We need a robot that takes coal samples from trucks and wagons at power stations and terminals. Today people climb on the loads with a scoop, which is dangerous and gives the lab poor samples. I want a six-axis arm with an auger probe on its end. It stands on a platform above the lanes, with the coal below it. We'd build 200 a year. The buyers run these machines themselves and pay for every repair, so site fitters must be able to change the cutting parts with hand tools in half an hour, and swap any motor without taking the arm off its base.

The wrist has to reach 3.9 m from the turning axis, and the head is rated for 8 kg of load besides its own weight. It should find the coal surface by itself, go in at least 0.5 m, and bring back at least 4 kg from under the surface skin, with lumps up to 40 mm. One sample every 10 seconds, please. The lanes and the hopper are spread round the machine, so it must swing through 300°. Give the arm a standard ISO 9409-1 tool flange, so that a customer can hang another head on it.

The footing on the platform is 2.2 by 2.6 m, and the whole thing may weigh 4 tonnes at most. The site gives us three-phase 400 V, 3 kW on average, and air at 6 bar. It works outdoors in rain and coal dust. If the power fails, the arm must stay where it is, and after a stop somebody must be able to free it, one axis at a time. The control cabinet is another team's job. Aim for a build cost under $60,000 without the cabinet.

# The design

**What the head does to the arm**

1. **Load case.** I estimate the head at 84 kg, so with 8 kg of load the wrist carries 92 kg. The worst holding case is everything stretched out level, probe included. About the elbow: (head 84 kg × 2.9 m + load 8 × 3.77 at the tip + wrist 120 × 1.9 + forearm 110 × 0.65) × 9.81 = 5.6 kNm. About the shoulder, with 1.28 m more lever, 200 kg at the elbow and the 366 kg lower arm at 0.6 m, it is 14.3 kNm. These masses must be confirmed by weighing.

2. **Reach.** The shoulder stands 600 mm ahead of the turning axis. The lower arm is 1,280 mm, and the forearm 2,042 mm with a 200 mm offset: 600 + 1,280 + 2,052 = 3,932 mm. I considered driving the elbow from the base through a rod. That takes 88 kg of motor and reducer off the elbow and relieves the shoulder's drive. But such a rod cannot pass its dead centres, so the elbow would swing less than 180° instead of 250°, and it adds joints to grease. The motor stays on the elbow.

**Holding 14 kNm with an affordable motor**

3. **Spring balancer.** A 30 Nm motor through 250:1 gives 6.0 kNm after losses. Alone, axis 2 would need a motor 2.4 times as large. A counterweight 0.6 m behind the shoulder would need 8,400 / (9.81 × 0.6) = 1.4 t. Even with the balancer's own mass saved, that takes the machine from 3.4 t to about 4.5 t. Springs do it within the mass limit, and store the energy that the feed would otherwise supply at every lift.

4. **Balancer sizes.** Two nested pairs stand in line. Wires of 34 and 26 mm give 98 + 61 N/mm a pair, so 80 N/mm in series. With the lower arm level they pull 51 kN at a lever of 165 mm: 8.4 kNm. The drive keeps 5.9 there, and about 6.0, its whole rating, near 55° of lean. A single full-length pair would be 4.8 and 6.6 coil diameters long and could bow. The divider on the rod cuts that to 2.4 and 3.3.

5. **Three motor sizes for seven drives.** Axes 1, 2 and 3 share one 5 kW motor. Axes 5, 6 and the auger share a 2 kW size, sealed for the auger. This serves the price. The pinions differ and are pressed in, so the operator still stocks a spare for each drive.

| Axis | Needs | Drive gives, rated |
|---|---|---|
| 1 | acceleration, and the auger's 120 Nm | 4.4 kNm, 9.8 peak |
| 2 | about 6.0 kNm after the balancer, at the worst lean | 6.0 |
| 3 | 5.6 kNm | 5.8 |
| 4, 5 | (84 × 0.85 + 8 × 1.73) × 9.81 = 0.84 kNm | 1.04 each |
| 6 | auger reaction, 120 Nm peak | 525 Nm |

**A long arm that stays light at the end**

6. **Forearm.** An iron tube shaft carries the roll bearings. Ahead of it come two identical A356-T6 extensions, 186 mm across with 15 mm walls. In iron with the same walls their tubes alone would weigh 31 kg more, 1.09 m from the elbow. That adds 0.33 kNm and takes axis 3 to about 5.95, over its 5.8. At the first joint the static moment is about 3.7 kNm, and 3.7 × 10⁶ / 319,000 mm³ = 12 N/mm².

7. **Lower arm.** It is a hollow ductile-iron box with 18 mm walls. The front and back walls thicken inward to about 40 mm at hub and head, where the sideways moment passes the balancer slot and the relief behind the elbow drum. Twelve M20 screws hold it to its reducer by friction: 12 × 200 kN × 0.12 × 83 mm = 24 kNm, against a drive peak of 14.

8. **Roll gears without tooth grinding.** The teeth are hobbed, then case-hardened, so they move a little in the quench. Ground teeth would cost more. Instead the layshaft's bearings sit in eccentric cups with 0.3 mm throw, which change the last mesh's backlash by ±0.22 mm and are set from outside with the case shut.

**Getting coal from under the skin**

9. **Auger in a fixed tube.** A 127 mm auger runs in a 131 mm bore on a 28 mm shaft. The channel is 47 mm at its narrowest, beside the bit's socket, so 40 mm lumps fit. Below the overflow port the tube holds π/4 × (131² − 28²) × 433 mm = 5.6 litres, about 5.4 after the flight. At 0.85 kg per litre that is 4.6 kg. Coal that entered earlier rises to the 72 × 70 mm port and leaves. Reversing the auger empties the tube, with an air knocker to help.

10. **Finding the surface.** Four ultrasonic sensors with 2 m range hang round the probe. Their faces are 909 mm above the tip, so they see coal 1.1 m ahead of it.

11. **Leads to a head that turns.** Axis 6 turns ±360°, and a plain lead would wind up two turns. A slip ring with power, signals and air takes the turning, and a torque arm holds its case still.

**Cables, stops and a dead supply**

12. **Swing and harness.** Reducer 1 is hollow, and the trunk lies in a loose half turn in the base. A lug meets the stop pin at about 171° each way, just past the ±170° range. Axis 4 twists the bundle over 1.7 m, about 180° per metre.

13. **Brakes.** Every motor has a brake that 24 V releases, so a dead supply leaves it closed. Six guarded buttons at the base free one axis each, and work only with the cabinet's service key.

**Making, at 200 a year**

- Base, frame, lower arm, arm housing, tube shaft, wrist and tilting housings, balancer housing, piston and divider: ductile iron, sand-cast and machined. Patterns pay at this volume, and the hollow shapes would otherwise be many welds. Bosses and covers carry draft, and machined faces mostly 3 to 4 mm of stock.
- Extensions, gear cover, wrist covers and junction box: sand-cast A356.
- Gears: 16MnCr5, turned, hobbed, case-hardened, seats ground.
- Springs: hot-coiled, peened and preset.
- Flat covers and sheet brackets: laser-cut, some then drilled or tapped. Trunnion brackets: flame-cut S355, milled. Floor plate: flame-cut S235, 30 mm.
- Probe bodies: turned 304, against wet coal. Crown: hardened 420.
- Bought: motors with their brakes and resolvers, cycloidal reducers, planetary gearbox, bearings, seals, slip ring, sensors, auger flight and carbide bit.

**Assembly**

1. Join frame, reducer 1 and base; set them on the plate's eight M24 studs.
2. Fit motor 1, reducer 2, lower arm and motor 2.
3. Close the balancer on the bench, mount it and push in the pivot shaft while a jack holds the rod out.
4. Build the arm housing with tube shaft and roll gears, set the backlash and hang it on the lower arm. Add motor 3 and the extensions.
5. Lay the harness, then close its clamps and covers.
6. Plug in the bench-built wrist and fix it with eight M12 screws.
7. Build the probe from the drum outward, connect its leads under the raised column, and bolt it to the flange.

**Service**

Four M5 screws free the crown and four M6 free the tube. With the crown off, one spring pin frees the bit. Motors 1 to 4 come off from outside. Motor 5 is unplugged under the cable cover and comes out behind the bend cover and the idler, motor 6 after its cap, the probe, tool flange and reducer 6, and the auger motor after the column. Each motor takes its brake with it, so its axis must hang at rest or be locked first. For motor 3 the forearm hangs straight down over an empty lane: leaned 60° forward, the lower arm puts the elbow 0.6 + 1.28 × sin 60° = 1.71 m out, and the plate ends at 1.38 m. Axis 2 stands between the arm's weight and the balancer's pull, so it is pinned at the same lean: a 20 mm pin, parked on the frame's left wall, goes through the shoulder's rim and screws into the lower arm's front lug, 255 mm from the axis. There the stretched arm weighs on the axis with 13.1 kNm and the balancer pulls back with 7.2, so the pin holds 5.9 at most. It would also hold either alone: 13.1 / 0.255 = 51 kN, at a lever of 8 mm over the 6 mm gap, bends it with 51,000 × 8 / 785 = 520 MPa, and tempered 42CrMo4 yields at 750. If motor 2 is dead, axis 2 is freed in short steps with the forearm near upright, where weight and pull differ by less than 1 kNm; the pin finds its hole from 2 mm off.

**Check against the brief**

- 200 a year: not shown yet. The processes suit it, but foundry capacity is to be confirmed and the machining hours are to be worked out.
- Reach 3.9 m: met, 3.93 m, with the wrist near shoulder height, 0.66 m above the platform.
- 8 kg load: to be tested. On estimated masses axis 3 has about 3% in hand, and axis 2 nothing at its worst lean. If the weighing shows more, the arm must be lightened or these two drives made stronger.
- Finding the surface: to be tested in dust.
- 0.5 m deep: met by geometry, 561 mm below the sleeve's screw heads. The last 80 mm push the thicker sleeve into the coal, so thrust is to be tested.
- 4 kg from under the skin: the volume is there. At 0.5 m nearly the whole port is under coal, so the spill must push its way out: to be tested.
- 40 mm lumps: they fit; jamming in the 2 mm gap at the flight's rim is to be tested.
- 10 s a sample: missed at full reach if lane and hopper lie 300° apart. At about 5,200 kg·m², 9.8 kNm and 100°/s, that swing takes 3.9 s. Two of them, with 1 s each for drilling, withdrawal and emptying, make 10.9 s. Mending this takes a stronger and faster drive on axis 1; or can the buyer place the hopper within 180° of every lane, where a swing takes 2.7 s and a sample 8.5 s? The present drive can't keep up either pace: 10.9 s over 300° and 8.5 s over 180° load it with 5.7 and 6.5 kNm rms, and it is rated 4.4. At 10 s a sample over 180°, with 3.5 s for each swing, it would carry 4.1, so its heating is to be tested. At 90° apart a swing takes 1.8 s, which leaves about 3 s: to be tested.
- 300° swing: met, 340°.
- ISO 9409-1 flange: met, size 160 with eleven M12.
- Footing: met, 1.95 × 2.28 m, anchored. The balancer's tail sweeps about 0.9 m from the axis, past the plate's rear edge. It can crush someone there, and a full-speed swing takes at least 1.75 rad/s × 5,200 / 9,800 = 0.9 s to stop. So the way onto the platform must get a gate that unlocks only when the drives are off and the arm stands still, with the restart button outside it. Until then guarding is missed: the gate's place and width have to be worked out on the buyer's platform, and its lock with the cabinet's team.
- 4 t: met, 3.4 t estimated.
- Supply: 400 V and 6 bar met; the 3 kW average is to be measured.
- Rain and dust: to be tested. The bit's body is alloy steel and will rust, so its maker must plate it or offer a stainless one. Motors 1 to 4 stand in the open, and their protection class has yet to be written into the parts list.
- Holding without power and freeing by axis: provided; brake holding is to be tested. The buttons need 24 V from the cabinet, so freeing the arm during a power cut needs a battery there.
- Cutting parts in half an hour: to be tested. Motors with the arm on its base, with spares that already carry their pinions: met, for motor 2 with its axis pinned.
- $60,000: not costed; the parts list has to be priced before release. The shared motors, the balancer, the castings and the unground gears serve it.

Still open: with the lower arm back and the forearm laid out behind it, axis 2 would have to hold about 6.5 kNm, over its rated 6.0, so the cabinet's controller must bar that pose. The buffers of axes 2 and 3 catch only a slow overrun, so safety-rated limits in the cabinet's controller cut these drives early enough for the brakes to stop the arm before it gets there; they are set from the stopping distances, which have to be measured on the first machine. A hard run-in bends the stop pin of axis 1, which is then renewed. The first piston and wrist castings should be cut open to look for shrink holes.

The model that follows still lacks the gate, and I won't release the machine without it, nor before the limits on axes 2 and 3 are set. Axis 1 stays as drawn until the buyer has answered about the hopper.

design.py (build123d, millimetres) builds the pieces and their assembly, and ends with product, the parts list, where each made piece names the folder of its shop programs. Part 1 of 6:

FILE: design.py
"""Coal-sampling robot: a six-axis arm of 3.9 m reach with a spring balancer, carrying a stainless auger probe."""
import contextlib
import functools
import math
from collections import namedtuple

from build123d import *


UP, DOWN, LEFT, RIGHT, FORE, AFT = (Vector(v) for v in ((0, 0, 1), (0, 0, -1), (0, -1, 0), (0, 1, 0), (-1, 0, 0), (1, 0, 0)))
ORIGIN, CUT = Vector(0, 0, 0), Mode.SUBTRACT

# ---------------------------------------------------------------- Sizes
# An outline or profile is a list of corners; a third number rounds the corner (+) or chamfers it (-).

# Skeleton and pose
SHOULDER_OUT, SHOULDER_UP, LOWER_ARM, ELBOW_OFFSET, FOREARM, WRIST_LENGTH = 600, 630, 1280, 200, 2042, 200
POSE = {"axis 1": -9, "axis 2": 14, "axis 3": -20.5, "axis 4": 0, "axis 5": 96.5, "axis 6": -25}
TRAVEL = {"axis 1": (-170, 170), "axis 2": (-40, 160), "axis 3": (-180, 70), "axis 4": (-300, 300), "axis 5": (-120, 120), "axis 6": (-360, 360)}

# Shop practice
STOCK, PLAY, TIGHT, LEAD_IN = 4, 0.03, 0.02, 1  # machining stock of castings; play and interference a side; chamfer of seats
EASE, GROUND_TIGHT = 0.14, 0.012  # room in the milled pilots of bought units; interference a side between ground faces
PITCH = {4: 0.7, 5: 0.8, 6: 1, 8: 1.25, 10: 1.5, 12: 1.75, 16: 2, 20: 2.5, 24: 3}
CLEARANCE = {4: 4.5, 5: 5.5, 6: 6.6, 8: 9, 10: 11, 12: 13.5, 16: 17.5, 20: 22, 24: 26}
HEAD = {4: 7, 5: 8.5, 6: 10, 8: 13, 10: 16, 12: 18, 16: 24, 20: 30}
KEY_SIZE = {4: 3, 5: 4, 6: 5, 8: 6, 10: 8, 12: 10, 16: 14, 20: 17}
FLARE, FLARE_ANGLE = 2.5, 30  # lead-in of the bores that an O-ring enters
PORT, SMALL_PORT = (16, 1.5, 8), (8, 1, 4)  # lubricant ports: thread, pitch, passage
CIRCLIPS = {16: (15.2, 19.6, 1), 25: (23.9, 29.9, 1.2), 47: (49.5, 40.7, 1.75), 85: (88.5, 74.5, 3)}  # DIN 471 and 472: groove, free edge, thickness
GROOVE_PLAY = 0.1

# Servo motors with brake and resolver; the pinion's shank sits tight in the hollow shaft
Servo = namedtuple("Servo", "side length spigot circle screw shaft nose bore depth kg title")
MAIN_MOTOR = Servo(170, 280, 130, 200, 12, 40, 26, 22, 36, 29, "AC servo motor 400 V, 30 N m standing, 5 kW at 3000 rpm, 4000 rpm at most, with 24 V brake, resolver and PTC thermistor")
ROLL_MOTOR = Servo(132, 285, 95, 145, 10, 30, 22, 16, 30, 17, "AC servo motor 400 V, 20 N m, 3.2 kW at 1530 rpm, with 24 V brake, resolver and PTC thermistor")
SMALL_MOTOR = Servo(92, 192, 70, 100, 6, 20, 8, 12, 26, 5.9, "AC servo motor 400 V, 7 N m standing, 2 kW at 3000 rpm, 3600 rpm at most, with 24 V brake, resolver and PTC thermistor")
AUGER_MOTOR = SMALL_MOTOR._replace(title=f"{SMALL_MOTOR.title}, IP67")
STATOR_D, STATOR_BORE, COIL_HEAD, AIR_GAP = 0.86, 0.6, 0.085, 0.8  # ten poles, tooth coils; all but the gap in parts of the motor's side
ANVIL_PORT = (20, 1.5, 10)  # a plug in the wrist motors' end cover opens the shaft's tail to an anvil: thread, pitch, length
BRAKE_AMPS = {1: 0.8, 2: 0.8, 3: 0.8, 4: 0.6, 5: 0.4, 6: 0.4, 7: 0.4}

# Two-stage cycloidal reducers
Cycloid = namedtuple("Cycloid", "flange thick barrel height carrier length race bore circle pinion gap motor ratio kg")
REDUCERS = {1: Cycloid(560, 50, 560, 145, 440, 190, 22, 140, 528, 34, 45, MAIN_MOTOR, 185, 200),
            2: Cycloid(460, 40, 410, 105, 340, 118, 18, 0, 430, 30, 60, MAIN_MOTOR, 250, 112),
            3: Cycloid(350, 30, 304, 105, 260, 118, 12, 0, 326, 30, 32, MAIN_MOTOR, 250, 59),
            5: Cycloid(200, 14, 166, 45, 130, 55, 9, 0, 183, 20, 22, None, 105, 8),
            6: Cycloid(176, 42, 176, 42, 110, 47, 9, 0, 158, 16, 12, SMALL_MOTOR, 100, 7)}
# No motor carries the input shaft of reducer 5, so it runs in two 61804 ball bearings in the carrier: their size, and their feet under the motor side
INPUT_BEARING, INPUT_LEVELS = (20, 32, 7), (-50, -16)
CASE_RINGS = {2: 400, 3: 300}  # bores of the O-rings under the two cases whose flanges stand in oil
# The other cases, the gear cover and the wrist's covers, motor plates and motors lie metal to metal on flange sealant; it and the lubricants are not drawn

# Floor plate and base
PLATE_T, PLATE_X, PLATE_Y, ANCHOR_IN = 30, (-1380, 570), (-1250, 1025), 100
FOOT_T, FOOT_FRONT, FOOT_BACK, FOOT_HALF = 85, -425, 520, 388
FOOT = [(FOOT_FRONT, -FOOT_HALF, 175), (FOOT_BACK, -FOOT_HALF, 26), (FOOT_BACK, FOOT_HALF, 26), (FOOT_FRONT, FOOT_HALF, 175)]
FOOT_POCKET = [(262, -364, 14), (-401, -364, 151)]  # half
FOOT_RIBS = {55: 410, 90: 375, 125: 410, 145: 410, 180: 412}  # angle and reach
FOOT_PADS, FOOT_GAP, FOOT_DRAINS, NECK_TOP = (205, 385), 10, (133, 227), 170
NECK = [(0, 12), (236, 12, 5), (238, 70), (300, 70), (300, 82), (238, 91, 16), (236, 116, 4), (251, 122, 7), (251, 156, 7), (236, 164), (235, NECK_TOP + STOCK), (0, NECK_TOP + STOCK)]
NECK_ROOM = [(0, -10), (208, -10), (204, 128, 12), (72, 128, 20), (72, 190), (0, 190)]
BAY_FRONT, BAY_TOP, BAY_WALL, BAY_FLOOR, BAY_CLAMP = 268, 230, 20, 22, 320
BAY_MID = (BAY_FRONT + FOOT_BACK) / 2
BAY_COVER, PANEL, PANEL_Z, SHEET = (214, 680), (700, 186), 120, 3
FOAM, GASKET, SPACER_D, PANEL_OPENING = 6, 4, 10, (652, 142)  # the panel's foam on the cast face, free and squeezed
RUBBER, RUBBER_SET = 1.5, 1.2  # the lids' gaskets, free and squeezed
PANEL_X, BAY_OPENING = FOOT_BACK + 2 + GASKET, (BAY_COVER[0] - 44, BAY_COVER[1] - 48, 16)
STUD_CIRCLE, STUD_ANGLES, STUD_LENGTH = 840, [q + a for q in (0, 90, 180, 270) for a in (35, 55)], 160
STOP_CIRCLE, STOP_ANGLE, STOP_TOP = 620, 110, 274
# The tempered stop pin of axis 1 takes the drive's peak elastically; a run-in bends it over its socket's mouth at about 90 kN, which takes up to 10 kJ, and it is then renewed
STOP_PIN, STOP_SOCKET, STOP_SLEEVE = 48, 72, (33, 50, 54)
SYNC_AT, SYNC_LEAN, SYNC_POST, SYNC_FOOT = (-10, -338), 8, (44, 58, 240), (130, 76, 10)
FOOT_PAD, FOOT_BOSSES, FOOT_SCREW = (-305, 40), [(-255, 120), (-262, -40)], (-28, -FOOT_HALF, 43)
LINER_SEAL, LINER_RING = (140, 170, 15), 145  # the seal in the deck, and the height of the O-ring on the liner
BOARD, BOARD_T, BOARD_HOLES, BOARD_Y, BOARD_Z, STANDOFF = (150, 90), 1.6, (138, 78), 235, 135, 10
BUTTON_PITCH, BUTTON_ROW, GUARD = 22, -24, (176, 28, 10)
CELL_AT, CELL_HOLE = Vector(34, -25), Vector(23.25, -6)  # the AA holder on the measurement board, and its holes from its middle
RESOLVER_PLUGS = {"J2": (22, (1, 2, 3)), "J3": (24, (4, 5, 6))}  # poles and axes of the measurement board's plugs
SOCKETS = {"power": (0, 84, 50), "tool": (-72, 84, 40), "signal": (100, 160, 25), "air": (-50, 140, 14), "earth": (80, 72, 8)}  # y, z, thread

# Frame
DECK_UNDER, DECK_TOP, MOTOR_1_AT = 355, 395, (74, -176, 400)
DECK = [(-570, -52, 15), (-320, -85, 120), (-200, -300, 230), (300, -300, 215), (300, 150, 150), (192, 462, 25), (20, 462, 60), (-290, 300, 70), (-420, 44, 40), (-570, 44, 15)]
DECK_LUG = [(200, -255, 10), (378, -255, 34), (378, -180, 34), (250, -80, 10)]
LASHING = [(344, -218), (-20, 380), (-150, 310)]
DECK_THREAD, WALL_THREADS, WALL_BOSS = (-100, -268), [(-33, 586), (-292, 659)], (-262, -70, 688)
MOTOR_2_Y, SHOULDER_RIM = -100, 50
SHOULDER_DISC = [(61, 104), (128, 104, 4), (132, 97), (197, 86, 8), (203, 71, 4), (246, 68, 20), (273, 46, 22), (275, 2, 5), (288, -6, 8), (288, -54, 6),
                 (237, -54), (235, 26), (226, 28), (226, 36), (192, 36), (188, 60, 10), (61, 74)]
FRAME_WALL = [(-430, 800, 10), (-310, 745, 200), (120, 720, 10), (120, 375, 10), (-520, 375, 10), (-350, 520, 100), (-350, 700, 100)]
FRAME_RIB = [(-560, 896, 14), (-490, 880, 100), (-310, 768, 220), (160, 738, 14), (160, 696, 14), (-322, 724, 240), (-500, 850, 60), (-560, 866, 14)]
FRAME_WINDOW = [(-150, 398, 12), (92, 398, 12), (92, 660, 30), (20, 660, 30), (10, 560, 30), (-150, 560, 40)]
# A haunch and a cross gusset lead the arm's sideways moment from the shoulder's rim into the deck
FRAME_HAUNCH = [(-480, 380, 12), (-270, 380, 12), (-270, 740, 12), (-350, 740, 12), (-322, 630, 200), (-362, 485, 200)]
FRAME_GUSSET, GUSSET_X = [(-30, 375, 12), (262, 375, 12), (262, 402, 12), (110, 500, 160), (44, 720, 12), (-30, 720, 12)], (-294, -262)
LIFTING_LUG = [(-850, 740, 10), (-800, 900, 46), (-690, 935, 18), (-665, 885, 10), (-760, 830, 10)]
CRADLE_X, CRADLE_TOP = (105, 185), 858
CRADLE = [(-66, 372, 12), (456, 372, 12), (456, CRADLE_TOP, 14), (402, CRADLE_TOP, 14), (402, 488, 195), (-2, 488, 195), (-2, CRADLE_TOP, 14), (-66, CRADLE_TOP, 14)]
# The end stops of axis 2 meet just past its range: the angles of the lugs on the lower arm, and the blocks that carry the buffers
STOP_LUGS, STOP_PAST, STOP_R, STOP_BLOCK, STOP_DOWEL, BUFFER_LONG = (50, 131), 2, 250, (45, 104), 80, 20
# The lock pin of axis 2: the lower arm's lean, the hole's place in its front lug, and the pin's diameter, length and thread
LOCK_LEAN, LOCK_HOLE, LOCK_PIN = 60, (4, 24), (20, 175, 16)
OIL_PLUGS = [(-26, 160), (48, -155)]
FILLER_1, DRAIN_1 = (-120, -170), 95  # place on the deck, angle on the reducer

# Balancer: z runs from the trunnions toward the rod's eye
BALANCER_Y, TRUNNION_X, TRUNNION_Z, CRANK, CRANK_ANGLE = 200, 250, 738, 170, 10
CAN_BACK, CAN_FRONT, CAN_WALL, TRUNNION_D, TRUNNION_IN, TRUNNION_OUT = -530, 470, 444, 60, 200, 252
CAN = [(166, CAN_BACK - STOCK), (181, CAN_BACK - STOCK), (181, -62, 10), (198, -50, 8), (198, 22, 8), (180, 40, 20), (180, CAN_FRONT - 2, 30), (90, CAN_FRONT - 2), (86, CAN_FRONT + STOCK),
       (44, CAN_FRONT + STOCK), (44, CAN_WALL), (166, CAN_WALL, 4)]
CAN_FLANGE, CAN_CIRCLE, CAN_COVER_T = 404, 384, 20
ROD_D, ROD_LENGTH, EYE_NECK, EYE_R, EYE_WIDE, EYE_THREAD = 70, 975, 155, 62, 46, (36, 3, 50)
ROD_BUSH, WIPER, GUIDE_FRONT, GUIDE_BACK = (ROD_D + 0.05, 75, 50), (ROD_D, 80, 7), 24, -150  # ISO 3547 bush, with its bore as it closes in an H7 seat
ROD_FIT, CHROME, BUSH_OVERSIZE = 0.04, 0.025, 0.06  # the plated rod is f7, which leaves 0.02 to 0.17 in the bushes
TRUNNION_PLAY, BUSH_CLOSES = 0.12, 0.06  # a trunnion's bush is bored over size by what it closes in its bracket
PISTON_SEAT, PISTON_BACK, PISTON_R, DIVIDER_T, DIVIDER_HUB = -62, -82, 162, 12, (102, 104)
# Two nested pairs of springs stand in line, parted by a divider that rides on the rod: at 2.4 and 3.3 diameters long they cannot buckle
# They are hot-coiled from bar, tempered, peened and preset: 730 MPa at the end of axis 2 (860 with the coil's curvature), and solid 800, about what EN 13906-1 allows
SPRINGS = {"outer": (34, 324, 5.5), "inner": (26, 235, 8)}  # wire, outside, active coils
SPRING_FREE = 690  # 80 N/mm, 35 to 62 kN: the pull grows with the distance from trunnion to crank, so its moment follows the lean as the arm's weight does
SPRING_RIB = [(118.5, -2), (127, -2), (126.5, 12), (125, 20, 1.5), (120.5, 20, 1.5), (119, 12)]  # centres both springs' ends
BRACKET = [(-65, -114), (-25, -114, 6), (-25, -64, 12), (60, -58, 56), (60, 58, 56), (-25, 64, 12), (-25, 114, 6), (-65, 114)]
BRACKET_WIDE, BRACKET_SCREWS, BUSH_D, BUSH_LIP = 50, 184, 70, 3
NIPPLE_AT = Vector(60, 0, 24)

# Lower arm: rows of z, front, back, left face, right face
BEAM = [(110, -160, 172, 80, 356), (190, -148, 146, 98, 360), (270, -138, 116, 128, 361), (350, -133, 101, 144, 356), (430, -137, 101, 147, 340), (510, -143, 105, 149, 322),
        (600, -150, 110, 151, 314), (690, -157, 114, 153, 316), (780, -163, 118, 155, 321), (860, -168, 126, 159, 324), (940, -168, 156, 171, 326), (1020, -170, 188, 184, 326),
        (1100, -176, 198, 190, 326), (1200, -180, 180, 190, 324)]
BEAM_WALL, BEAM_CORNER, BEAM_CREASES = 18, 24, (3, 9)
# The front and back walls thicken inward by so much at these rows, and lead the sideways moment past the slot into the hub and past the relief into the head
BEAM_PADS = {110: 22, 190: 22, 270: 10, 1020: 4, 1100: 18, 1200: 24}
HUB_R, HUB_FACE, SLOT, HUB_BACK = 204, 72, (140, 300), 366
FAR_CHEEK = [(-202, 128, 30), (-196, 55, 60), (10, -200, 110), (190, -90, 120), (256, 40, 66), (135, 205, 30), (-125, 185, 30)]
HEAD_FACE, HEAD_BACK, HEAD_RELIEF = 232, 332, 208
RELIEF_CORNER = 20  # where the beam steps back behind the elbow's drum
ARM_HEAD = [(40, HEAD_FACE - STOCK), (146, HEAD_FACE - STOCK), (150, HEAD_FACE + 3), (182, HEAD_FACE + 3, 8), (180, 270, 30), (150, HEAD_BACK - 8, 10), (147, HEAD_BACK + STOCK), (40, HEAD_BACK + STOCK)]
ARM_HORN = [(172, 1090, 16), (208, 1232, 24), (135, 1350, 12), (118, 1330, 12), (130, 1260, 100), (100, 1150, 16)]
ARM_MOUTH = [(-135, 1150, 5), (-55, 965, 62), (35, 985, 62), (140, 1150, 5)]
ARM_BOSSES, ARM_BADGE = [(-88, 668), (56, 668), (-76, 505), (68, 505)], (-14, 588)
ELBOW_BUFFERS, ELBOW_BUFFER_Y, ELBOW_BUFFER, ELBOW_PIN = [(-137, 1071), (152, 1082)], 182, (40, 22), (10, 40)  # the pin only keeps the buffer in its cradle
ELBOW_LUG = [(8, -24, 4), (38, -24, 8), (80, 80, 8), (55, 90, 8), (8, 30, 10)]  # backs a buffer: the way that it is pushed, and outward from axis 3
PIVOT_GAP, ARM_PAD = 62, (24, 104, 286)
HUB_COVER_D, HUB_SLOT, HEAD_COVER_D, COVER_T, HEAD_STUD = 236, 34, 290, 6, Vector(70, 70)

# Arm housing: x runs back along the forearm's axis from above axis 3
NOSE, GEAR_WALL, GEAR_FLOOR, GEAR_JOINT, GEAR_ROOF, GEAR_BACK = -150, 254, 280, 322, 366, 380
BARREL = [(101, NOSE - STOCK), (124, NOSE - STOCK, 4), (130, -128, 8), (130, -84, 10), (116, -62, 20), (116, 262), (78, 262), (78, 236), (90, 215, 10), (90, -98), (101, -98)]
MOTOR_3_Y, DRUM_FACE = 88, 204
ELBOW_DRUM = [(61, MOTOR_3_Y - STOCK), (126, MOTOR_3_Y - STOCK), (130, 92), (176, 92, 14), (195, 118, 20), (195, DRUM_FACE, 7), (181, DRUM_FACE, 3), (180, 142), (171, 138), (171, 124), (132, 124), (128, 114), (61, 114)]
SADDLE = [(-250, -176, 176, 100, 180), (-195, -190, 190, 72, 181), (-140, -186, 200, 14, 180), (-85, -166, 215, -62, 168), (-30, -142, 230, -100, 146), (25, -132, 240, -104, 112)]
MOTOR_ARCH = [(-160, -330, 10), (165, -330, 10), (165, -108, 85), (-160, -108, 85)]
GEAR_CASE = [(-262, -102, 36), (-60, -168, 90), (70, -168, 80), (153, -70, 110), (153, 80, 110), (75, 206, 50), (-102, 206, 60), (-262, 100, 44)]
GEAR_ROOM = [(-238, -84, 20), (-55, -144, 70), (62, -144, 90), (139, -58, 120), (139, 66, 100), (60, 182, 30), (-95, 182, 40), (-238, 86, 24)]
GEAR_SCREWS = [(-249, -70), (-249, 76), (-172, 145), (-88, 194), (56, 194), (114, 121), (103, -112), (0, -156), (-150, -125)]
GEAR_DOWELS = [(-249, 0), (-15, 194)]
ROLL_GEARS, ROLL_FIRST = (2, 130, 17), (1.25, 120, 17)  # module, wheel, pinion
LAYSHAFT_ANGLE, MOTOR_4_ANGLE, MOTOR_4_X = 161, 237, 250
ROLL_TEETH, ROLL_WEB = (32, 80), 14  # the roll gear's teeth from and to, over the case's floor
# The last mesh is cut for 0.16 of backlash, and the eccentric bushes give or take 0.22, more than the quench moves the wheel
# With the case shut they are set to 0.03 at the tightest tooth, which leaves 0.1 at the loosest, under 3 arc minutes at the forearm
ECCENTRIC_D, ECCENTRIC_THROW, LAST_THINNING, FIRST_THINNING = 62, 0.3, 0.08, 0.05
ECCENTRIC_LONG, SETTING_STEM, SETTING_BAR, SETTING_FACE, SETTING_SEAL = 19, (12, 20), (6, 148.5), GEAR_BACK + 14, (12.2, 18, 1.5)
GEAR_PORTS, ELBOW_PORTS = [(50, 160), (-150, -104)], (165, 270)  # filler and drain
FRONT_BEARING, REAR_BEARING, LAY_BEARING = (150, 210, 38), (120, 165, 29), (25, 52, 15)  # 32930, 32924, NJ 205
NOSE_SEAL, TAIL_SEAL, FRONT_SEAT = (170, 210, 15), (80, 110, 12), -94
STOP_LUG = [(110, -110, 10), (180, -130, 10), (180, -60, 12), (222, -14, 12), (206, 16, 12), (120, -34, 10)]
STRIKER = [(-157, -35, 5), (-185, 0, 5), (-224, -31, 5), (-224, -88, 5)]  # meets the rear buffer

# Forearm: z runs forward
TUBE_END, TUBE_TAIL, TUBE_R, FLANGE_R, FLANGE_T, FLANGE_CIRCLE, PILOT_D, EXTENSION = 650, -320, 93, 121, 24, 214, 170, 440
FLANGE_FLAT, PILOT_PLAY, SIDE_RIB, FLANGE_WASHER = 106, 0.1, (TUBE_R - 1, 17), (13, 24, 2.5)
FLANGE_PIN = Vector(0, -FLANGE_CIRCLE / 2)
HATCH_AT, HATCH, HATCH_FACE, PAD_TOP, PAD_AT, LOOP_PAD = 350, (230, 104), 104, 102, (90, 350), 420
BOX, BOX_WALL, BOX_FLOOR = (356, 150, 98), 6, 8
# A strap reaches back from the forearm's mouth and carries the clamp that ends axis 4's twist
STRAP_T, STRAP_OUT, STRAP_REACH, STRAP_LONG, STRAP_SCREWS = 4, 52, 245, 262, [(-16, 23), (16, 23)]
STRAP_FLANGE = [(35, 24), (14, 31), (-14, 31), (-35, 24)]

# Wrist: x runs back from axis 5
WRIST_BACK, FORK, NEAR_FACE, FAR_FACE, FORK_ROOT = FOREARM - TUBE_END - 2 * EXTENSION, 93, -112, 140, 190
WRIST_BODY = [(FORK_ROOT, -104, 130, 100, 30), (250, -106, 132, 120, 44), (320, -106, 132, 120, 50), (390, -106, 126, 115, 70), (445, -106, 112, 110, 96), (495, -106, 106, 106, 102)]  # x, left, right, half height, corner
NEAR_CHEEK = [(462, -44, 24), (378, -108, 60), (-48, -108, 150), (-128, -18, 30)]  # half
NEAR_CROWN = [(352, -36, 14), (326, -60, 30), (-20, -72, 90), (-88, -12, 20)]  # half
FAR_CHEEK_5 = [(388, -112, 60), (-125, -128, 122)]  # half
FAR_CROWN = [(364, -88, 40), (-98, -102, 96)]  # half
NEAR_COVER_H, FAR_COVER_H, COVER_BOSS = 44, 48, (13, 17)  # a screw's boss: radius, height
NEAR_SCREWS = [(-108, 0), (145, 84), (145, -84), (405, 42), (405, -42)]
FAR_SCREWS = [(-113, 0), (0, 113), (0, -113), (190, 107), (190, -107), (372, 58), (372, -58)]
BEND_GEARS = (1.5, 80, 110, 48)  # module, wheel, idler, pinion
IDLER_X = BEND_GEARS[0] * (BEND_GEARS[1] + BEND_GEARS[2]) / 2
MOTOR_5_X = IDLER_X + BEND_GEARS[0] * (BEND_GEARS[2] + BEND_GEARS[3]) / 2
BEND_PLANE, BEND_WIDE, MOTOR_PLATE_T = 156, 16, 12
PLATE_SPIGOT, BEND_PORTS, PORTS_6 = REDUCERS[6].carrier + 2 * REDUCERS[6].race, [(250, 64), (250, -64)], (60, 120)
SUPPORT_BEARING, IDLER_BEARING, EYE_BEARING = (90, 115, 13), (25, 47, 12), (45, 85, 28)  # 61818, 6005, BS2-2209
IDLER_SEAT, BULKHEAD_IN = (BEND_WIDE - IDLER_BEARING[2]) / 2, 18
CLIPS_AT, CLIP_SCREW, CLIP_HIGH, JOURNAL_CLIP_R, JOURNAL_CLIP_TURN, JOURNAL_LONG = [(190, -64), (45, -76), (45, 76)], Vector(0, 14), 11, 36, -30, 37
TILT_TOP, TILT_UNDER, TILT_HALF, TILT_R, TILT_BORE = 84, -116, 90, 76, 122
TOOL_CIRCLE, TOOL_RECESS, TOOL_DOWEL = 160, 100, 12  # ISO 9409-1-160-11-M12

# Probe: levels under axis 5
COLUMN_TOP, COLUMN_FOOT, PLATE_LEVEL, CAGE_TOP, DRUM_TOP, DRUM_UNDER, SLEEVE_END, TIP_TOP, TIP_END = -388, -729, -739, -742, -1003, -1156, -1310, -1635, -1727
SENSOR_PLATE_D, SENSOR_CIRCLE, SENSOR = 480, 360, (42, 42, 72)
WINDOW, WINDOW_LEVEL, CAGE_BORE, CAGE_CIRCLE, LID_T, DRUM_FLOOR, DRUM_RECESS = (156, 165), -884, 194, 206, 10, 18, 6
GEARBOX_TOP, KNOCKER_R, CONNECTOR_LEVEL, TIP_TEETH = -792, 54, -242, 8
QUILL, AUGER_TOP, AUGER_D, AUGER_PITCH, AUGER_TURNS, AUGER_PIN = 101, -1160, 127, 100, 4.5, -1182
QUILL_PILOT, QUILL_HEAD, GEARBOX_PILOT = (76, 3), 88, (80, 6)
TUBE_D, TIP_SOCKET, TUBE_PLAY = 138, (135, 30), 0.05
SHIELD_LEVEL, BIT_SOCKET, BIT_PIN = -1222, (20, 14, 36), 25  # the bit's socket: diameter, from, to
OVERFLOW, OVERFLOW_LEVEL = (72, 70), -1259
# Tube and tip slide up to their shoulders, and are turned until the dog-point screws enter their seats: level, joint, thread, length, dog, its length
LOCKS = {"Tube lock screw": (-1195, TUBE_D, 6, 8, 4, 3), "Tip lock screw": (TIP_TOP - TIP_SOCKET[1] / 2, TIP_SOCKET[0], 5, 5, 3.5, 1.25)}
LOCK_ANGLES, LOCK_PLAY = (45, 135, 225, 315), 0.3
TUBE_BORE, CAGE_ROOM, DRUM_BORE, DRUM_SEATS, RING_PIN_AT = 131, 210, 260, 12, Vector(0, 42)
SPINDLE_BEARING = (25, 52, 15)  # 6205
RING_R, RING_TOP, INLET_ANGLE = 66, -216, -54
RING_LIP = 1.6  # ends the slip ring's rotor 0.4 under the adapter, so that the neck alone seats in the column's head
INLETS = {"cable": (CONNECTOR_LEVEL, 20), "signal": (CONNECTOR_LEVEL - 25, 12), "air": (CONNECTOR_LEVEL - 46, 12)}  # level, thread
NECK_D, NECK_BORE, NECK_SEAT, NECK_CIRCLE, COLUMN_HEAD, COLUMN_SEAM, RING_LEADS = 70, 28, 10, 50, 30, 20, 50  # the slip ring's bore and what passes it
TORQUE_ARM, TORQUE_ARM_T = [(88, -140), (112, -140, 4), (112, -256, 4), (RING_R, -256), (RING_R, -232), (103, -232, 3), (103, -168, 3), (88, -168)], 12

# Cable clamps: bores for the bundles that they hold
TRUNK, ARM_BUNDLE, WRIST_BUNDLE, CONDUIT, CLAMP_LONG = 32, 27, 21, 35, 28
SECOND_BORES = {"Tube clamp": (15, 106)}  # bore and height for the probe's branch on its way back


# ---------------------------------------------------------------- Places
def plane(at, way, across=None):
    """The plane through a point that faces a way."""
    return Plane(at, x_dir=across or (RIGHT if abs(Vector(way).X) > 0.99 else AFT - Vector(way) * Vector(way).X), z_dir=way)


def place(at, way, across=None):
    return Location(plane(at, way, across))


def point(frame, *at):
    return (frame * Pos(Vector(*at))).position


def heading(frame, *way):
    return point(frame, Vector(*way).normalized()) - frame.position


def ring(centre, way, circle, angles, first=0):
    """Points on a bolt circle: so many evenly, or at the angles listed."""
    flat = plane(centre, max(Vector(way), -Vector(way), key=lambda v: v.X - v.Y + v.Z))
    angles = [first + 360 * k / angles for k in range(angles)] if isinstance(angles, int) else angles
    return [flat.from_local_coords(Vector(circle / 2, 0).rotate(Axis.Z, a)) for a in angles]


def polar(radius, angle):
    return radius * math.cos(math.radians(angle)), radius * math.sin(math.radians(angle))


def meshed(turn, teeth, toward, mate):
    """The turn of a mating gear that lies in a direction from this one."""
    return toward + 180 + 180 / mate - (turn - toward) * teeth / mate


SHOULDER, ELBOW = Vector(-SHOULDER_OUT, 0, SHOULDER_UP), Vector(0, 0, -ELBOW_OFFSET)
FRAME = Pos(0, 0, PLATE_T)
BASE = FRAME * Rot(0, 0, -POSE["axis 1"])
LOWER = FRAME * Pos(SHOULDER) * Rot(0, -POSE["axis 2"], 0)
ARM = LOWER * Pos(0, 0, LOWER_ARM) * Rot(0, -POSE["axis 3"], 0) * Pos(-ELBOW)
TUBE = ARM * place(ORIGIN, FORE, LEFT)
EXTENSIONS = [TUBE * Pos(0, 0, TUBE_END + k * EXTENSION) for k in (0, 1)]
WRIST = ARM * Pos(-FOREARM, 0, 0)
TILT = WRIST * Rot(0, 90 - POSE["axis 5"], 0)
TOOL = TILT * Rot(0, 0, POSE["axis 6"])

CRANK_AT = Vector(polar(CRANK, CRANK_ANGLE)[0], BALANCER_Y, polar(CRANK, CRANK_ANGLE)[1])
TRUNNION = Vector(TRUNNION_X, BALANCER_Y, TRUNNION_Z)
PULL = point(LOWER, CRANK_AT) - point(FRAME, TRUNNION)
BALANCER = FRAME * place(TRUNNION, PULL.normalized(), RIGHT)
ROD_BACK = PULL.length - EYE_NECK - ROD_LENGTH
SPRING_FITTED = round((CAN_WALL - ROD_BACK - PISTON_SEAT - DIVIDER_T) / 2, 2)
DIVIDER = BALANCER * Pos(0, 0, CAN_WALL - SPRING_FITTED - DIVIDER_T / 2)
ROD, EYE = BALANCER * Pos(0, 0, ROD_BACK), BALANCER * Pos(0, 0, PULL.length)
BRACKETS = [FRAME * place(TRUNNION + way * (TRUNNION_IN + BUSH_LIP), way) for way in (LEFT, RIGHT)]
PIVOT = LOWER * place((CRANK_AT.X, HUB_BACK, CRANK_AT.Z), RIGHT)
LUGS = [place(RIGHT * SHOULDER_RIM, RIGHT) * Rot(0, 0, -angle) * Pos(STOP_R, 0, 0) for angle in STOP_LUGS]
STOPS = [FRAME * Pos(SHOULDER) * Rot(0, -end - way * STOP_PAST, 0) * lug * Rot(0, 0, 90 - 90 * way) for lug, end, way in zip(LUGS, TRAVEL["axis 2"], (-1, 1))]

LAYSHAFT = Vector(0, *polar(ROLL_GEARS[0] * sum(ROLL_GEARS[1:]) / 2, LAYSHAFT_ANGLE))
MOTOR_4_AT = LAYSHAFT + Vector(MOTOR_4_X, *polar(ROLL_FIRST[0] * sum(ROLL_FIRST[1:]) / 2, MOTOR_4_ANGLE))
LAY_TURN = meshed(0, ROLL_GEARS[1], LAYSHAFT_ANGLE, ROLL_GEARS[2])
ROLL = ARM * place(AFT * GEAR_FLOOR, AFT)
LAY = ARM * place(LAYSHAFT + AFT * GEAR_FLOOR, AFT) * Rot(0, 0, LAY_TURN)
SETTING = ARM * place(LAYSHAFT, AFT) * Rot(0, 0, LAYSHAFT_ANGLE + 90) * Pos(-ECCENTRIC_THROW, 0, 0)
ECCENTRICS = [SETTING * place(UP * GEAR_FLOOR, DOWN), SETTING * place(UP * GEAR_ROOF, UP)]
IDLER_TURN = meshed(0, BEND_GEARS[1], 0, BEND_GEARS[2])
IDLER = WRIST * place((IDLER_X, BEND_PLANE, 0), RIGHT)

MOTORS = {1: FRAME * place(MOTOR_1_AT, UP, FORE), 2: FRAME * place(SHOULDER + RIGHT * MOTOR_2_Y, LEFT, DOWN), 3: ARM * place(ELBOW + RIGHT * MOTOR_3_Y, LEFT, FORE),
          4: ARM * place(MOTOR_4_AT, FORE), 5: WRIST * place((MOTOR_5_X, FAR_FACE - MOTOR_PLATE_T, 0), LEFT), 6: TILT * Pos(0, 0, TILT_UNDER), 7: TOOL * Pos(0, 0, GEARBOX_TOP)}
GEARS = {1: FRAME * Pos(0, 0, DECK_UNDER), 5: WRIST * place((0, FAR_FACE + 2, 0), RIGHT), **{n: MOTORS[n] * Pos(0, 0, -REDUCERS[n].gap) for n in (2, 3, 6)}}
OUTPUTS = {**GEARS, 5: TILT * place((0, FAR_FACE + 2, 0), RIGHT, UP)}
PANEL_AT = BASE * place((PANEL_X, 0, PANEL_Z), AFT)
BOARDS = [BASE * place((PANEL_X + SHEET - STANDOFF, side * BOARD_Y, BOARD_Z), FORE, LEFT) for side in (1, -1)]
GUARD_SEAT = BOARDS[1] * place((0, BUTTON_ROW, -STANDOFF), DOWN)
SYNC, BAY_SEAT = BASE * Pos(*SYNC_AT, FOOT_T), BASE * Pos(BAY_MID, 0, BAY_TOP - SHEET)
HUB_COVER, HEAD_COVER = LOWER * place(RIGHT * HUB_BACK, RIGHT), LOWER * place((0, HEAD_BACK, LOWER_ARM), RIGHT)
HATCH_COVER = TUBE * place((-HATCH_FACE, 0, HATCH_AT), FORE, UP)
BOX_SEAT = EXTENSIONS[1] * place((0, PAD_TOP, EXTENSION / 2), RIGHT, DOWN)
STRAP = EXTENSIONS[1] * place((STRAP_OUT, 0, EXTENSION + 5), AFT, UP)
JOURNAL = TILT * place(LEFT * (TILT_HALF - 3), LEFT)
WRIST_CLIPS = [WRIST * place((x, NEAR_FACE, z), LEFT, way) for (x, z), way in zip(CLIPS_AT, (FORE, AFT, FORE))]
JOURNAL_CLIP = JOURNAL * Pos(0, -JOURNAL_CLIP_R, JOURNAL_LONG) * Rot(0, 0, JOURNAL_CLIP_TURN) * Pos(-CLIP_SCREW)
JUNCTION = BOX_SEAT * Pos(0, 0, COVER_T)
QUILL_FOOT = DRUM_UNDER + DRUM_FLOOR - QUILL_PILOT[1]
# The pilot centres a link on its carrier, and one hardened diamond pin, relieved toward the axis, clocks it: diameter, length, place
LINK_DOWELS = {2: (16, 40, [LOWER * place(p, RIGHT, Vector(p.X, 0, p.Z)) for p in ring(RIGHT * (HUB_FACE + 6), RIGHT, 260, 1, 60)]),
               5: (12, 28, [OUTPUTS[5] * place(p, DOWN, Vector(p.X, p.Y)) for p in ring(DOWN * REDUCERS[5].length, UP, 100, 1, 30)])}
PIN_COLLAR, COLLAR_SEAT = (20, 3), (22, 3.2)  # the collar of axis 2's pin is shut in between its seat in the lower arm and the carrier's face


def level(z):
    """A place on the probe's axis."""
    return TOOL * Pos(0, 0, z)


def grid(x, y, z=0.0):
    """The corners of a centred rectangle."""
    return [Vector(a, b, z) for a in sorted({-x / 2, x / 2}) for b in sorted({-y / 2, y / 2})]


BOARD_SCREWS = grid(*BOARD_HOLES) + grid(0, BOARD_HOLES[1])

# Block clamps: body, seat (x along the bundle), bore, height of the bundle
CLAMPS = {"Base clamp": ("base", BASE * Pos(BAY_CLAMP, 0, 48), TRUNK, 28),
          "Deck clamp": ("frame", FRAME * Pos(-220, 235, DECK_TOP) * Rot(0, 0, 100), ARM_BUNDLE, 24),
          "Head clamp": ("lower arm", LOWER * place((0, HEAD_BACK + COVER_T, LOWER_ARM - 70), RIGHT, UP), ARM_BUNDLE, 30),
          "Elbow clamp": ("arm housing", ARM * place((-228, 176, -24), FORE, Vector(0, *polar(1, 120))), ARM_BUNDLE, 24),
          "Nose clamp": ("arm housing", ARM * place((-104, 0, 131), UP, LEFT), ARM_BUNDLE, 22),
          "Tail clamp": ("arm housing", ARM * place((280, -150, -188), LEFT), WRIST_BUNDLE, 20),
          "Tube clamp": ("forearm", STRAP * place(FORE * STRAP_REACH, DOWN), WRIST_BUNDLE, 40),
          "Conduit clamp": ("forearm", EXTENSIONS[0] * place((0, PAD_TOP, PAD_AT[0]), RIGHT, UP), CONDUIT, 42),
          "Loop clamp": ("forearm", TUBE * place((0, PAD_TOP, LOOP_PAD), RIGHT, UP), CONDUIT, 66)}
CLAMP_SCREWS, CLAMP_FOOT = 54, 14
# Flange clamps: body, seat (z along the bundle), bore
COLLARS = {"Deck collar": ("frame", FRAME * Pos(0, 0, DECK_TOP + 3), TRUNK), "Hub collar": ("lower arm", HUB_COVER * Pos(0, 0, COVER_T), ARM_BUNDLE),
           "Hatch collar": ("forearm", HATCH_COVER * Pos(44, 0, COVER_T) * Rot(0, 0, 90), CONDUIT), "Box collar": ("forearm", JUNCTION * place((BOX[0] / 2, 0, 56), AFT), CONDUIT)}
COLLAR_T, COLLAR_SCREWS = 14, 64

# Screwed joints, class 12.9 (A2-70 on the probe, but for its flange and neck screws), all set with a locking and sealing compound: the points lie in the mouths of the tapped holes, and the way points to the heads
# The forearm's flange screws are class 8.8, drawn to 40 kN: 130 MPa under their washers, and two diameters of thread in the T6 castings
# By friction alone the carrier of axis 2 holds 24 kN m; the pin of axis 5 adds 0.9 kN m to its screws' 2.2
Bolts = namedtuple("Bolts", "body frame points way m grip length washer", defaults=[0])
BOLTS = {
    "Carrier 1 screw": Bolts("base", BASE, ring((0, 0, NECK_TOP - 5), UP, 340, 16, 11.25), DOWN, 16, 34, 60),
    "Bay cover screw": Bolts("base", BAY_SEAT, grid(192, 656) + grid(192, 220), UP, 6, SHEET + RUBBER_SET, 12),
    "Panel screw": Bolts("base", PANEL_AT, grid(676, 164, -GASKET) + grid(240, 164, -GASKET), UP, 6, SHEET + GASKET, 16),
    "Board screw": Bolts("base", BOARDS[0], [p + AFT * x for x in (0, 2 * BOARD_Y) for p in BOARD_SCREWS], UP, 4, BOARD_T, 8),
    "Guard screw": Bolts("base", GUARD_SEAT, grid(GUARD[0] - 14, 0), UP, 4, GUARD[2], 16),
    "Foot screw": Bolts("base", BASE, [Vector(FOOT_SCREW)], LEFT, 10, 0, 12),  # takes the site's earth strap
    "Sync foot screw": Bolts("base", SYNC, grid(96, 0), UP, 10, SYNC_FOOT[2], 25),
    "Sync post screw": Bolts("base", SYNC, grid(0, 30, SYNC_FOOT[2]), DOWN, 6, 3, 16),
    "Case 1 screw": Bolts("frame", GEARS[1], ring(ORIGIN, UP, REDUCERS[1].circle, 24, 12.5), DOWN, 12, REDUCERS[1].thick, 70),
    "Case 2 screw": Bolts("frame", GEARS[2], ring(ORIGIN, UP, REDUCERS[2].circle, 24, 7.5), UP, 12, 26, 45),
    "Stop screw": Bolts("frame", FRAME, [point(FRAME.inverse() * seat, p + LEFT * STOP_DOWEL) for seat in STOPS for p in grid(0, 50)], RIGHT, 16, STOP_BLOCK[0], 70),
    "Bracket screw": Bolts("frame", FRAME * place((CRADLE_X[1], BALANCER_Y, TRUNNION_Z), AFT), grid(2 * (TRUNNION_IN + BUSH_LIP) + BRACKET_WIDE, BRACKET_SCREWS), UP, 16, 40, 70),
    "Can cover screw": Bolts("balancer", BALANCER, ring((0, 0, CAN_BACK), UP, CAN_CIRCLE, 8, 22.5), DOWN, 12, CAN_COVER_T, 40),
    "Guide screw": Bolts("balancer", BALANCER, ring((0, 0, CAN_FRONT), UP, 132, 4, 45), UP, 8, GUIDE_FRONT, 35),
    "Piston screw": Bolts("balancer rod", ROD, ring(ORIGIN, UP, 42, 4, 45), DOWN, 12, 30, 55),
    "Carrier 2 screw": Bolts("lower arm", LOWER, ring(RIGHT * (HUB_FACE + 6), RIGHT, 166, 12, 15), RIGHT, 20, 39, 70),
    "Carrier 3 screw": Bolts("lower arm", LOWER, ring((0, HEAD_FACE + 6, LOWER_ARM), RIGHT, 190, 12, 15), RIGHT, 16, 35, 60),
    "Pivot screw": Bolts("lower arm", PIVOT, [Vector(0, -37, 0)], UP, 8, 8, 25),
    "Hub cover screw": Bolts("lower arm", HUB_COVER, ring(ORIGIN, UP, 216, 4, 60), UP, 6, COVER_T, 16),
    "Head cover screw": Bolts("lower arm", HEAD_COVER, ring(ORIGIN, UP, 270, 4, 45), UP, 6, COVER_T, 16),
    "Case 3 screw": Bolts("arm housing", GEARS[3], ring(ORIGIN, UP, REDUCERS[3].circle, 16, 11.25), DOWN, 10, REDUCERS[3].thick, 45),
    "Gear cover screw": Bolts("arm housing", ARM, [Vector(GEAR_JOINT, y, z) for y, z in GEAR_SCREWS], AFT, 8, 26, 40),
    "Roll gear screw": Bolts("forearm", TUBE, ring(UP * TUBE_TAIL, UP, 100, 12), DOWN, 10, ROLL_WEB, 35),
    "Tube screw": Bolts("forearm", EXTENSIONS[0], ring(ORIGIN, UP, FLANGE_CIRCLE, [q + a for q in (0, 180) for a in (33, 57, 123, 147)]), DOWN, 12, FLANGE_T, 50, FLANGE_WASHER[2]),
    "Strap screw": Bolts("forearm", STRAP, [Vector(0, y, z) for y, z in STRAP_SCREWS], AFT, 5, STRAP_T, 16),
    "Hatch screw": Bolts("forearm", HATCH_COVER, grid(200, 30), UP, 6, COVER_T, 16),
    "Wrist clip screw": Bolts("forearm", WRIST, [point(WRIST.inverse() * seat, CLIP_SCREW) for seat in WRIST_CLIPS], LEFT, 5, 4, 12),
    "Box screw": Bolts("forearm", BOX_SEAT, grid(PAD_AT[1] - PAD_AT[0], CLAMP_SCREWS), UP, 6, COVER_T + BOX_FLOOR - 1, 25),
    "Box lid screw": Bolts("forearm", JUNCTION, grid(BOX[0] - 24, BOX[1] - 22, BOX[2]), UP, 5, SHEET + RUBBER_SET, 12),
    "Terminal screw": Bolts("forearm", JUNCTION, grid(0, 112, BOX_FLOOR), UP, 4, 5, 12),
    "Bulkhead screw": Bolts("forearm", WRIST, ring(AFT * (WRIST_BACK - BULKHEAD_IN), AFT, 150, 4, 45), AFT, 5, SHEET, 12),
    "Blanking screw": Bolts("forearm", WRIST, ring(AFT * (FORK_ROOT + 2), AFT, 104, 8, 22.5), FORE, 8, 0, 12),  # closes the holes that held the casting
    "Case 5 screw": Bolts("forearm", GEARS[5], ring(DOWN * REDUCERS[5].thick, UP, REDUCERS[5].circle, 12, 15), UP, 8, REDUCERS[5].thick, 30),
    "Motor plate screw": Bolts("forearm", MOTORS[5], ring(ORIGIN, UP, REDUCERS[6].circle, 4, 45), DOWN, 8, MOTOR_PLATE_T, 25),
    "Cable cover screw": Bolts("forearm", WRIST, [Vector(x, NEAR_FACE, z) for x, z in NEAR_SCREWS], LEFT, 8, 10, 20),
    "Bend cover screw": Bolts("forearm", WRIST, [Vector(x, FAR_FACE, z) for x, z in FAR_SCREWS], RIGHT, 6, 10, 20),
    "Carrier 5 screw": Bolts("tilt", OUTPUTS[5], ring(DOWN * REDUCERS[5].length, UP, 100, (60, 90, 120, 240, 270, 300)), UP, 12, 45, 60),
    "Journal screw": Bolts("tilt", TILT, ring(LEFT * (TILT_HALF - 3), LEFT, 68, 4, 45), LEFT, 8, 19, 30),
    "Journal clip screw": Bolts("tilt", JOURNAL_CLIP, [CLIP_SCREW], UP, 5, 4, 12),
    "Cap screw": Bolts("tilt", TILT, ring(UP * TILT_TOP, UP, 136, 4, 45), UP, 5, 30, 40),
    "Case 6 screw": Bolts("tilt", MOTORS[6], ring(ORIGIN, UP, REDUCERS[6].circle, 12, 15), DOWN, 8, 45, 55),
    "Arm top screw": Bolts("tilt", TILT, [Vector(REDUCERS[6].flange / 2, 0, -154)], AFT, 6, 24, 35),
    "Arm foot screw": Bolts("tilt", TILT, [Vector(RING_R, 0, CONNECTOR_LEVEL)], AFT, 6, 46, 55),
    "Flange screw": Bolts("probe", TOOL, ring(DOWN * (WRIST_LENGTH - 25), UP, 80, 8, 22.5), DOWN, 10, 8, 20),
    "Tool screw": Bolts("probe", TOOL, ring(DOWN * WRIST_LENGTH, UP, TOOL_CIRCLE, 12, 15)[1:], DOWN, 12, 14, 30),
    "Neck screw": Bolts("probe", TOOL, ring(UP * (COLUMN_TOP - NECK_SEAT), UP, NECK_CIRCLE, 6), DOWN, 10, COLUMN_HEAD - NECK_SEAT, 40),
    "Column screw": Bolts("probe", TOOL, ring(UP * COLUMN_FOOT, UP, 164, 8, 22.5), DOWN, 6, COLUMN_FOOT - PLATE_LEVEL, 20),
    "Cage screw": Bolts("probe", TOOL, ring(UP * CAGE_TOP, UP, CAGE_CIRCLE, 8, 22.5), UP, 6, COLUMN_FOOT - CAGE_TOP, 25),
    "Sensor screw": Bolts("probe", TOOL, [p + s.rotate(Axis.Z, 90 * k) for k, p in enumerate(ring(UP * CAGE_TOP, UP, SENSOR_CIRCLE, 4)) for s in grid(0, 28)], UP, 4, PLATE_LEVEL - CAGE_TOP, 10),
    "Gearbox screw": Bolts("probe", TOOL, ring(UP * DRUM_TOP, UP, 165, 4, 45), UP, 8, 15, 25),
    "Drum screw": Bolts("probe", TOOL, ring(UP * DRUM_TOP, UP, 225, 6), DOWN, 8, DRUM_TOP - DRUM_UNDER - DRUM_SEATS, 150),
    "Quill screw": Bolts("probe", TOOL, ring(UP * QUILL_FOOT, UP, 64, 4, 45), DOWN, 6, 6, 16),

    "Sleeve screw": Bolts("probe", TOOL, ring(UP * (DRUM_UNDER + DRUM_RECESS), UP, 170, 6, 30), DOWN, 8, 8, 20),
}
BOLTS["Extension screw"] = BOLTS["Tube screw"]._replace(frame=EXTENSIONS[1])
BOLTS["Wrist screw"] = BOLTS["Tube screw"]._replace(frame=EXTENSIONS[1] * Pos(0, 0, EXTENSION))
SERVOS = {1: ("frame", MAIN_MOTOR), 2: ("frame", MAIN_MOTOR), 3: ("arm housing", MAIN_MOTOR), 4: ("arm housing", ROLL_MOTOR), 5: ("forearm", SMALL_MOTOR), 6: ("tilt", SMALL_MOTOR), 7: ("probe", AUGER_MOTOR)}
for n, (body, servo) in SERVOS.items():
    BOLTS[f"Motor {n} screw"] = Bolts(body, MOTORS[n], ring(ORIGIN, UP, servo.circle, 4, 45), UP, servo.screw, 1.5 * servo.screw, {12: 35, 10: 25, 6: 20}[servo.screw])
for name, (body, seat, bore, high) in CLAMPS.items():
    BOLTS[f"{name} screw"] = Bolts(body, seat, grid(0, CLAMP_SCREWS), UP, 6, CLAMP_FOOT, 20 if name in ("Head clamp", "Tube clamp") else 25)
for name, (body, seat, bore) in COLLARS.items():
    BOLTS[f"{name} screw"] = Bolts(body, seat, grid(COLLAR_SCREWS, 0), UP, 6, COLLAR_T, 25 if name == "Deck collar" else 20)


# ---------------------------------------------------------------- Shapes
def rounded(points):
    """Each corner of an outline as the points where it begins and ends, with the middle and centre of its arc."""
    out = []
    for before, here, after in zip(points[-1:] + points[:-1], points, points[1:] + points[:1]):
        at, size = Vector(*here[:2]), here[2] if len(here) > 2 else 0
        back, on = (Vector(*before[:2]) - at).normalized(), (Vector(*after[:2]) - at).normalized()
        if size > 0:
            half, inward = math.radians(back.get_angle(on)) / 2, (back + on).normalized()
            centre = at + inward * (size / math.sin(half))
            out.append((at + back * (size / math.tan(half)), at + on * (size / math.tan(half)), centre - inward * size, centre))
        else:
            out.append((at - back * size, at - on * size, None, None))
    return out


def outline(points):
    """The sketch inside a list of corners."""
    corners, edges = rounded(points), []
    for (start, end, middle, centre), following in zip(corners, corners[1:] + corners[:1]):
        if (end - start).length > 1e-6:
            edges.append(Edge.make_line(start, end) if centre is None else Edge.make_three_point_arc(start, middle, end))
        if (following[0] - end).length > 1e-6:
            edges.append(Edge.make_line(end, following[0]))
    return Face(Wire(edges))


def oblong(wide, high, corner=0, x=0, y=0):
    return [(x + a * wide / 2, y + b * high / 2, corner) for a, b in ((-1, -1), (1, -1), (1, 1), (-1, 1))]


def hexagon(flats):
    return [polar(flats / math.sqrt(3), 60 * k) for k in range(6)]


def octagon(flats, corner):
    return [(*polar(flats / 2 / math.cos(math.pi / 8), 22.5 + 45 * k), corner) for k in range(8)]


def both_halves(half):
    return [(x, -y, r) for x, y, r in half] + half[::-1]


def inset(points, by):
    """A convex outline with every side moved inward."""
    out = []
    for before, here, after in zip(points[-1:] + points[:-1], points, points[1:] + points[:1]):
        at = Vector(*here[:2])
        back, on = (Vector(*before[:2]) - at).normalized(), (Vector(*after[:2]) - at).normalized()
        at += (back + on).normalized() * (by / math.sin(math.radians(back.get_angle(on)) / 2))
        out.append((at.X, at.Y, max(here[2] - by, 5)))
    return out


def slab(points, on, low, high, edge=0, mode=Mode.ADD):
    """An outline extruded between two heights over a plane, with its edges rounded."""
    with BuildPart() as body:
        extrude(on.offset(low) * outline(points), high - low, dir=on.z_dir)
        if edge:
            fillet([e for face in body.faces().filter_by(on) for e in face.edges()], edge)
    add(body.part, mode=mode)


def tapered(sections, on, edge=0, mode=Mode.ADD, ruled=True):
    """A loft through outlines at heights over a plane; the last one's edge is rounded."""
    with BuildPart() as body:
        loft([on.offset(high) * outline(points) for high, points in sections], ruled=ruled)
        if edge:
            fillet(body.faces().sort_by(Axis(on.origin, on.z_dir))[-1 if sections[-1][0] > sections[0][0] else 0].edges(), edge)
    add(body.part, mode=mode)


def flowing(rows, corner, wall=0, mode=Mode.ADD):
    """A smooth loft through rows of z, x from and to, y from and to."""
    tapered([(z, oblong(x1 - x0 - 2 * wall, y1 - y0 - 2 * wall, corner - wall, (x0 + x1) / 2, (y0 + y1) / 2)) for z, x0, x1, y0, y1 in rows], Plane.XY, mode=mode, ruled=False)


def spun(profile, on=Plane.XY, mode=Mode.ADD):
    """A profile of radius and height, revolved about a plane's normal."""
    revolve(on.location * (Plane.XZ * outline(profile)), Axis(on.origin, on.z_dir), mode=mode)


def band(bore, outside, low, high, edge=0):
    """The profile of a ring, or of a disc."""
    return [(bore / 2, low, edge * bool(bore)), (outside / 2, low, edge), (outside / 2, high, edge), (bore / 2, high, edge * bool(bore))]


def boss(at, way, d, deep, edge=3):
    """A cast boss with draft, whose top lies at a point."""
    spun([(0, -deep), (d / 2 + deep / 20, -deep), (d / 2, 0, edge), (0, 0)], plane(at, way))


def blend(part, radius):
    """Fillets the seam that the last feature made."""
    fillet(part.edges(Select.NEW), radius)


def gear_outline(module, teeth, thinning):
    """Involute teeth of 20 degrees, thinned for backlash; the first tooth points along x."""
    pitch = module * teeth / 2
    base, tip, root = pitch * math.cos(math.radians(20)), pitch + module, pitch - 1.25 * module
    involute = lambda r: math.sqrt(max(r / base, 1) ** 2 - 1) - math.acos(min(base / r, 1))
    half = lambda r: math.degrees((math.pi / 2 - thinning / module) / teeth + involute(pitch) - involute(r))
    foot, edges = max(base, root), []
    for k in range(teeth):
        at = lambda r, side, tooth=k: polar(r, 360 * tooth / teeth + side * half(r))
        for side in (-1, 1):
            for low, high in ((foot, pitch), (pitch, tip)) if foot > root else ((foot, tip),):
                edges.append(Edge.make_three_point_arc(at(low, side), at((low + high) / 2, side), at(high, side)))
            if foot > root:
                edges.append(Edge.make_line(at(root, side), at(foot, side)))
        edges += [Edge.make_line(at(tip, -1), at(tip, 1)), Edge.make_line(at(root, 1), at(root, -1, k + 1))]
    return Face(Wire(edges))


# ---------------------------------------------------------------- Machined features
# Each is cut from the piece that is being built and listed in its features, for the programs.
FEATURES, BATCHES = [], []


def piece(build):
    """Builds a piece once, and keeps its list of machined features."""
    @functools.cache
    def make(*sizes):
        FEATURES.clear()
        shape = build(*sizes)
        shape.features = list(FEATURES)
        return shape
    return functools.update_wrapper(make, build)


def feature(kind, **sizes):
    FEATURES.append(dict(kind=kind, **sizes))


@contextlib.contextmanager
def one_cut():
    """The features inside it are taken out of the piece together, at its end."""
    BATCHES.append([])
    yield
    add(BATCHES.pop(), mode=CUT)


def cut_away(solids):
    if BATCHES:
        BATCHES[-1] += solids
    else:
        add(solids, mode=CUT)


def sink(profile, points, way):
    cutter = Solid.revolve(Plane.XZ * outline(profile), 360, Axis.Z)
    cut_away([place(p, way) * cutter for p in points])


def turned(profile):
    """A body turned from bar."""
    spun(profile)
    feature("turned", profile=profile)


def blank(points, thick, window=None):
    """A flat body: a disc of that diameter, or an outline."""
    if isinstance(points, list):
        slab(points, Plane.XY, 0, thick)
    else:
        spun(band(0, points, 0, thick))
    if window:
        slab(window, Plane.XY, 0, thick, mode=CUT)
    feature("blank", points=points, thick=thick, window=window)


def faced(title, at, way, d, inside=0, above=STOCK + 1):
    """A round face; inside is the opening that is there already."""
    sink(band(0, d, 0, above), [at], way)
    feature("round", title=title, at=Vector(at), way=way, d=d, depth=0, inside=inside, above=above, lead=0)


def backfaced(title, at, way, d, hole, wall):
    """A round face that is cut from behind, through the hole in its wall."""
    sink(band(0, d, 0, STOCK + 1), [at], way)
    feature("back", title=title, at=Vector(at), way=-way, d=d, hole=hole, wall=wall)


def bored(title, at, way, d, depth, inside=0, lead=LEAD_IN, fine=False):
    """A round seat with a lead-in; a fine one is finished with the boring head."""
    sink([(0, 0), (0, -depth), (d / 2, -depth), *([(d / 2, -lead)] if lead else []), (d / 2 + lead, 0)], [at], way)
    feature("round", title=title, at=Vector(at), way=way, d=d, depth=depth, inside=inside, above=0, lead=lead, fine=fine)


def grooved(title, at, way, bore, deep):
    """A circlip's groove in a milled bore; its far side lies deep under the mouth."""
    d, _, thick = CIRCLIPS[bore]
    sink(band(0, d, -deep, thick + GROOVE_PLAY - deep), [at], way)
    feature("groove", title=title, at=Vector(at), way=way, d=d, bore=bore, depth=deep, wide=thick + GROOVE_PLAY)
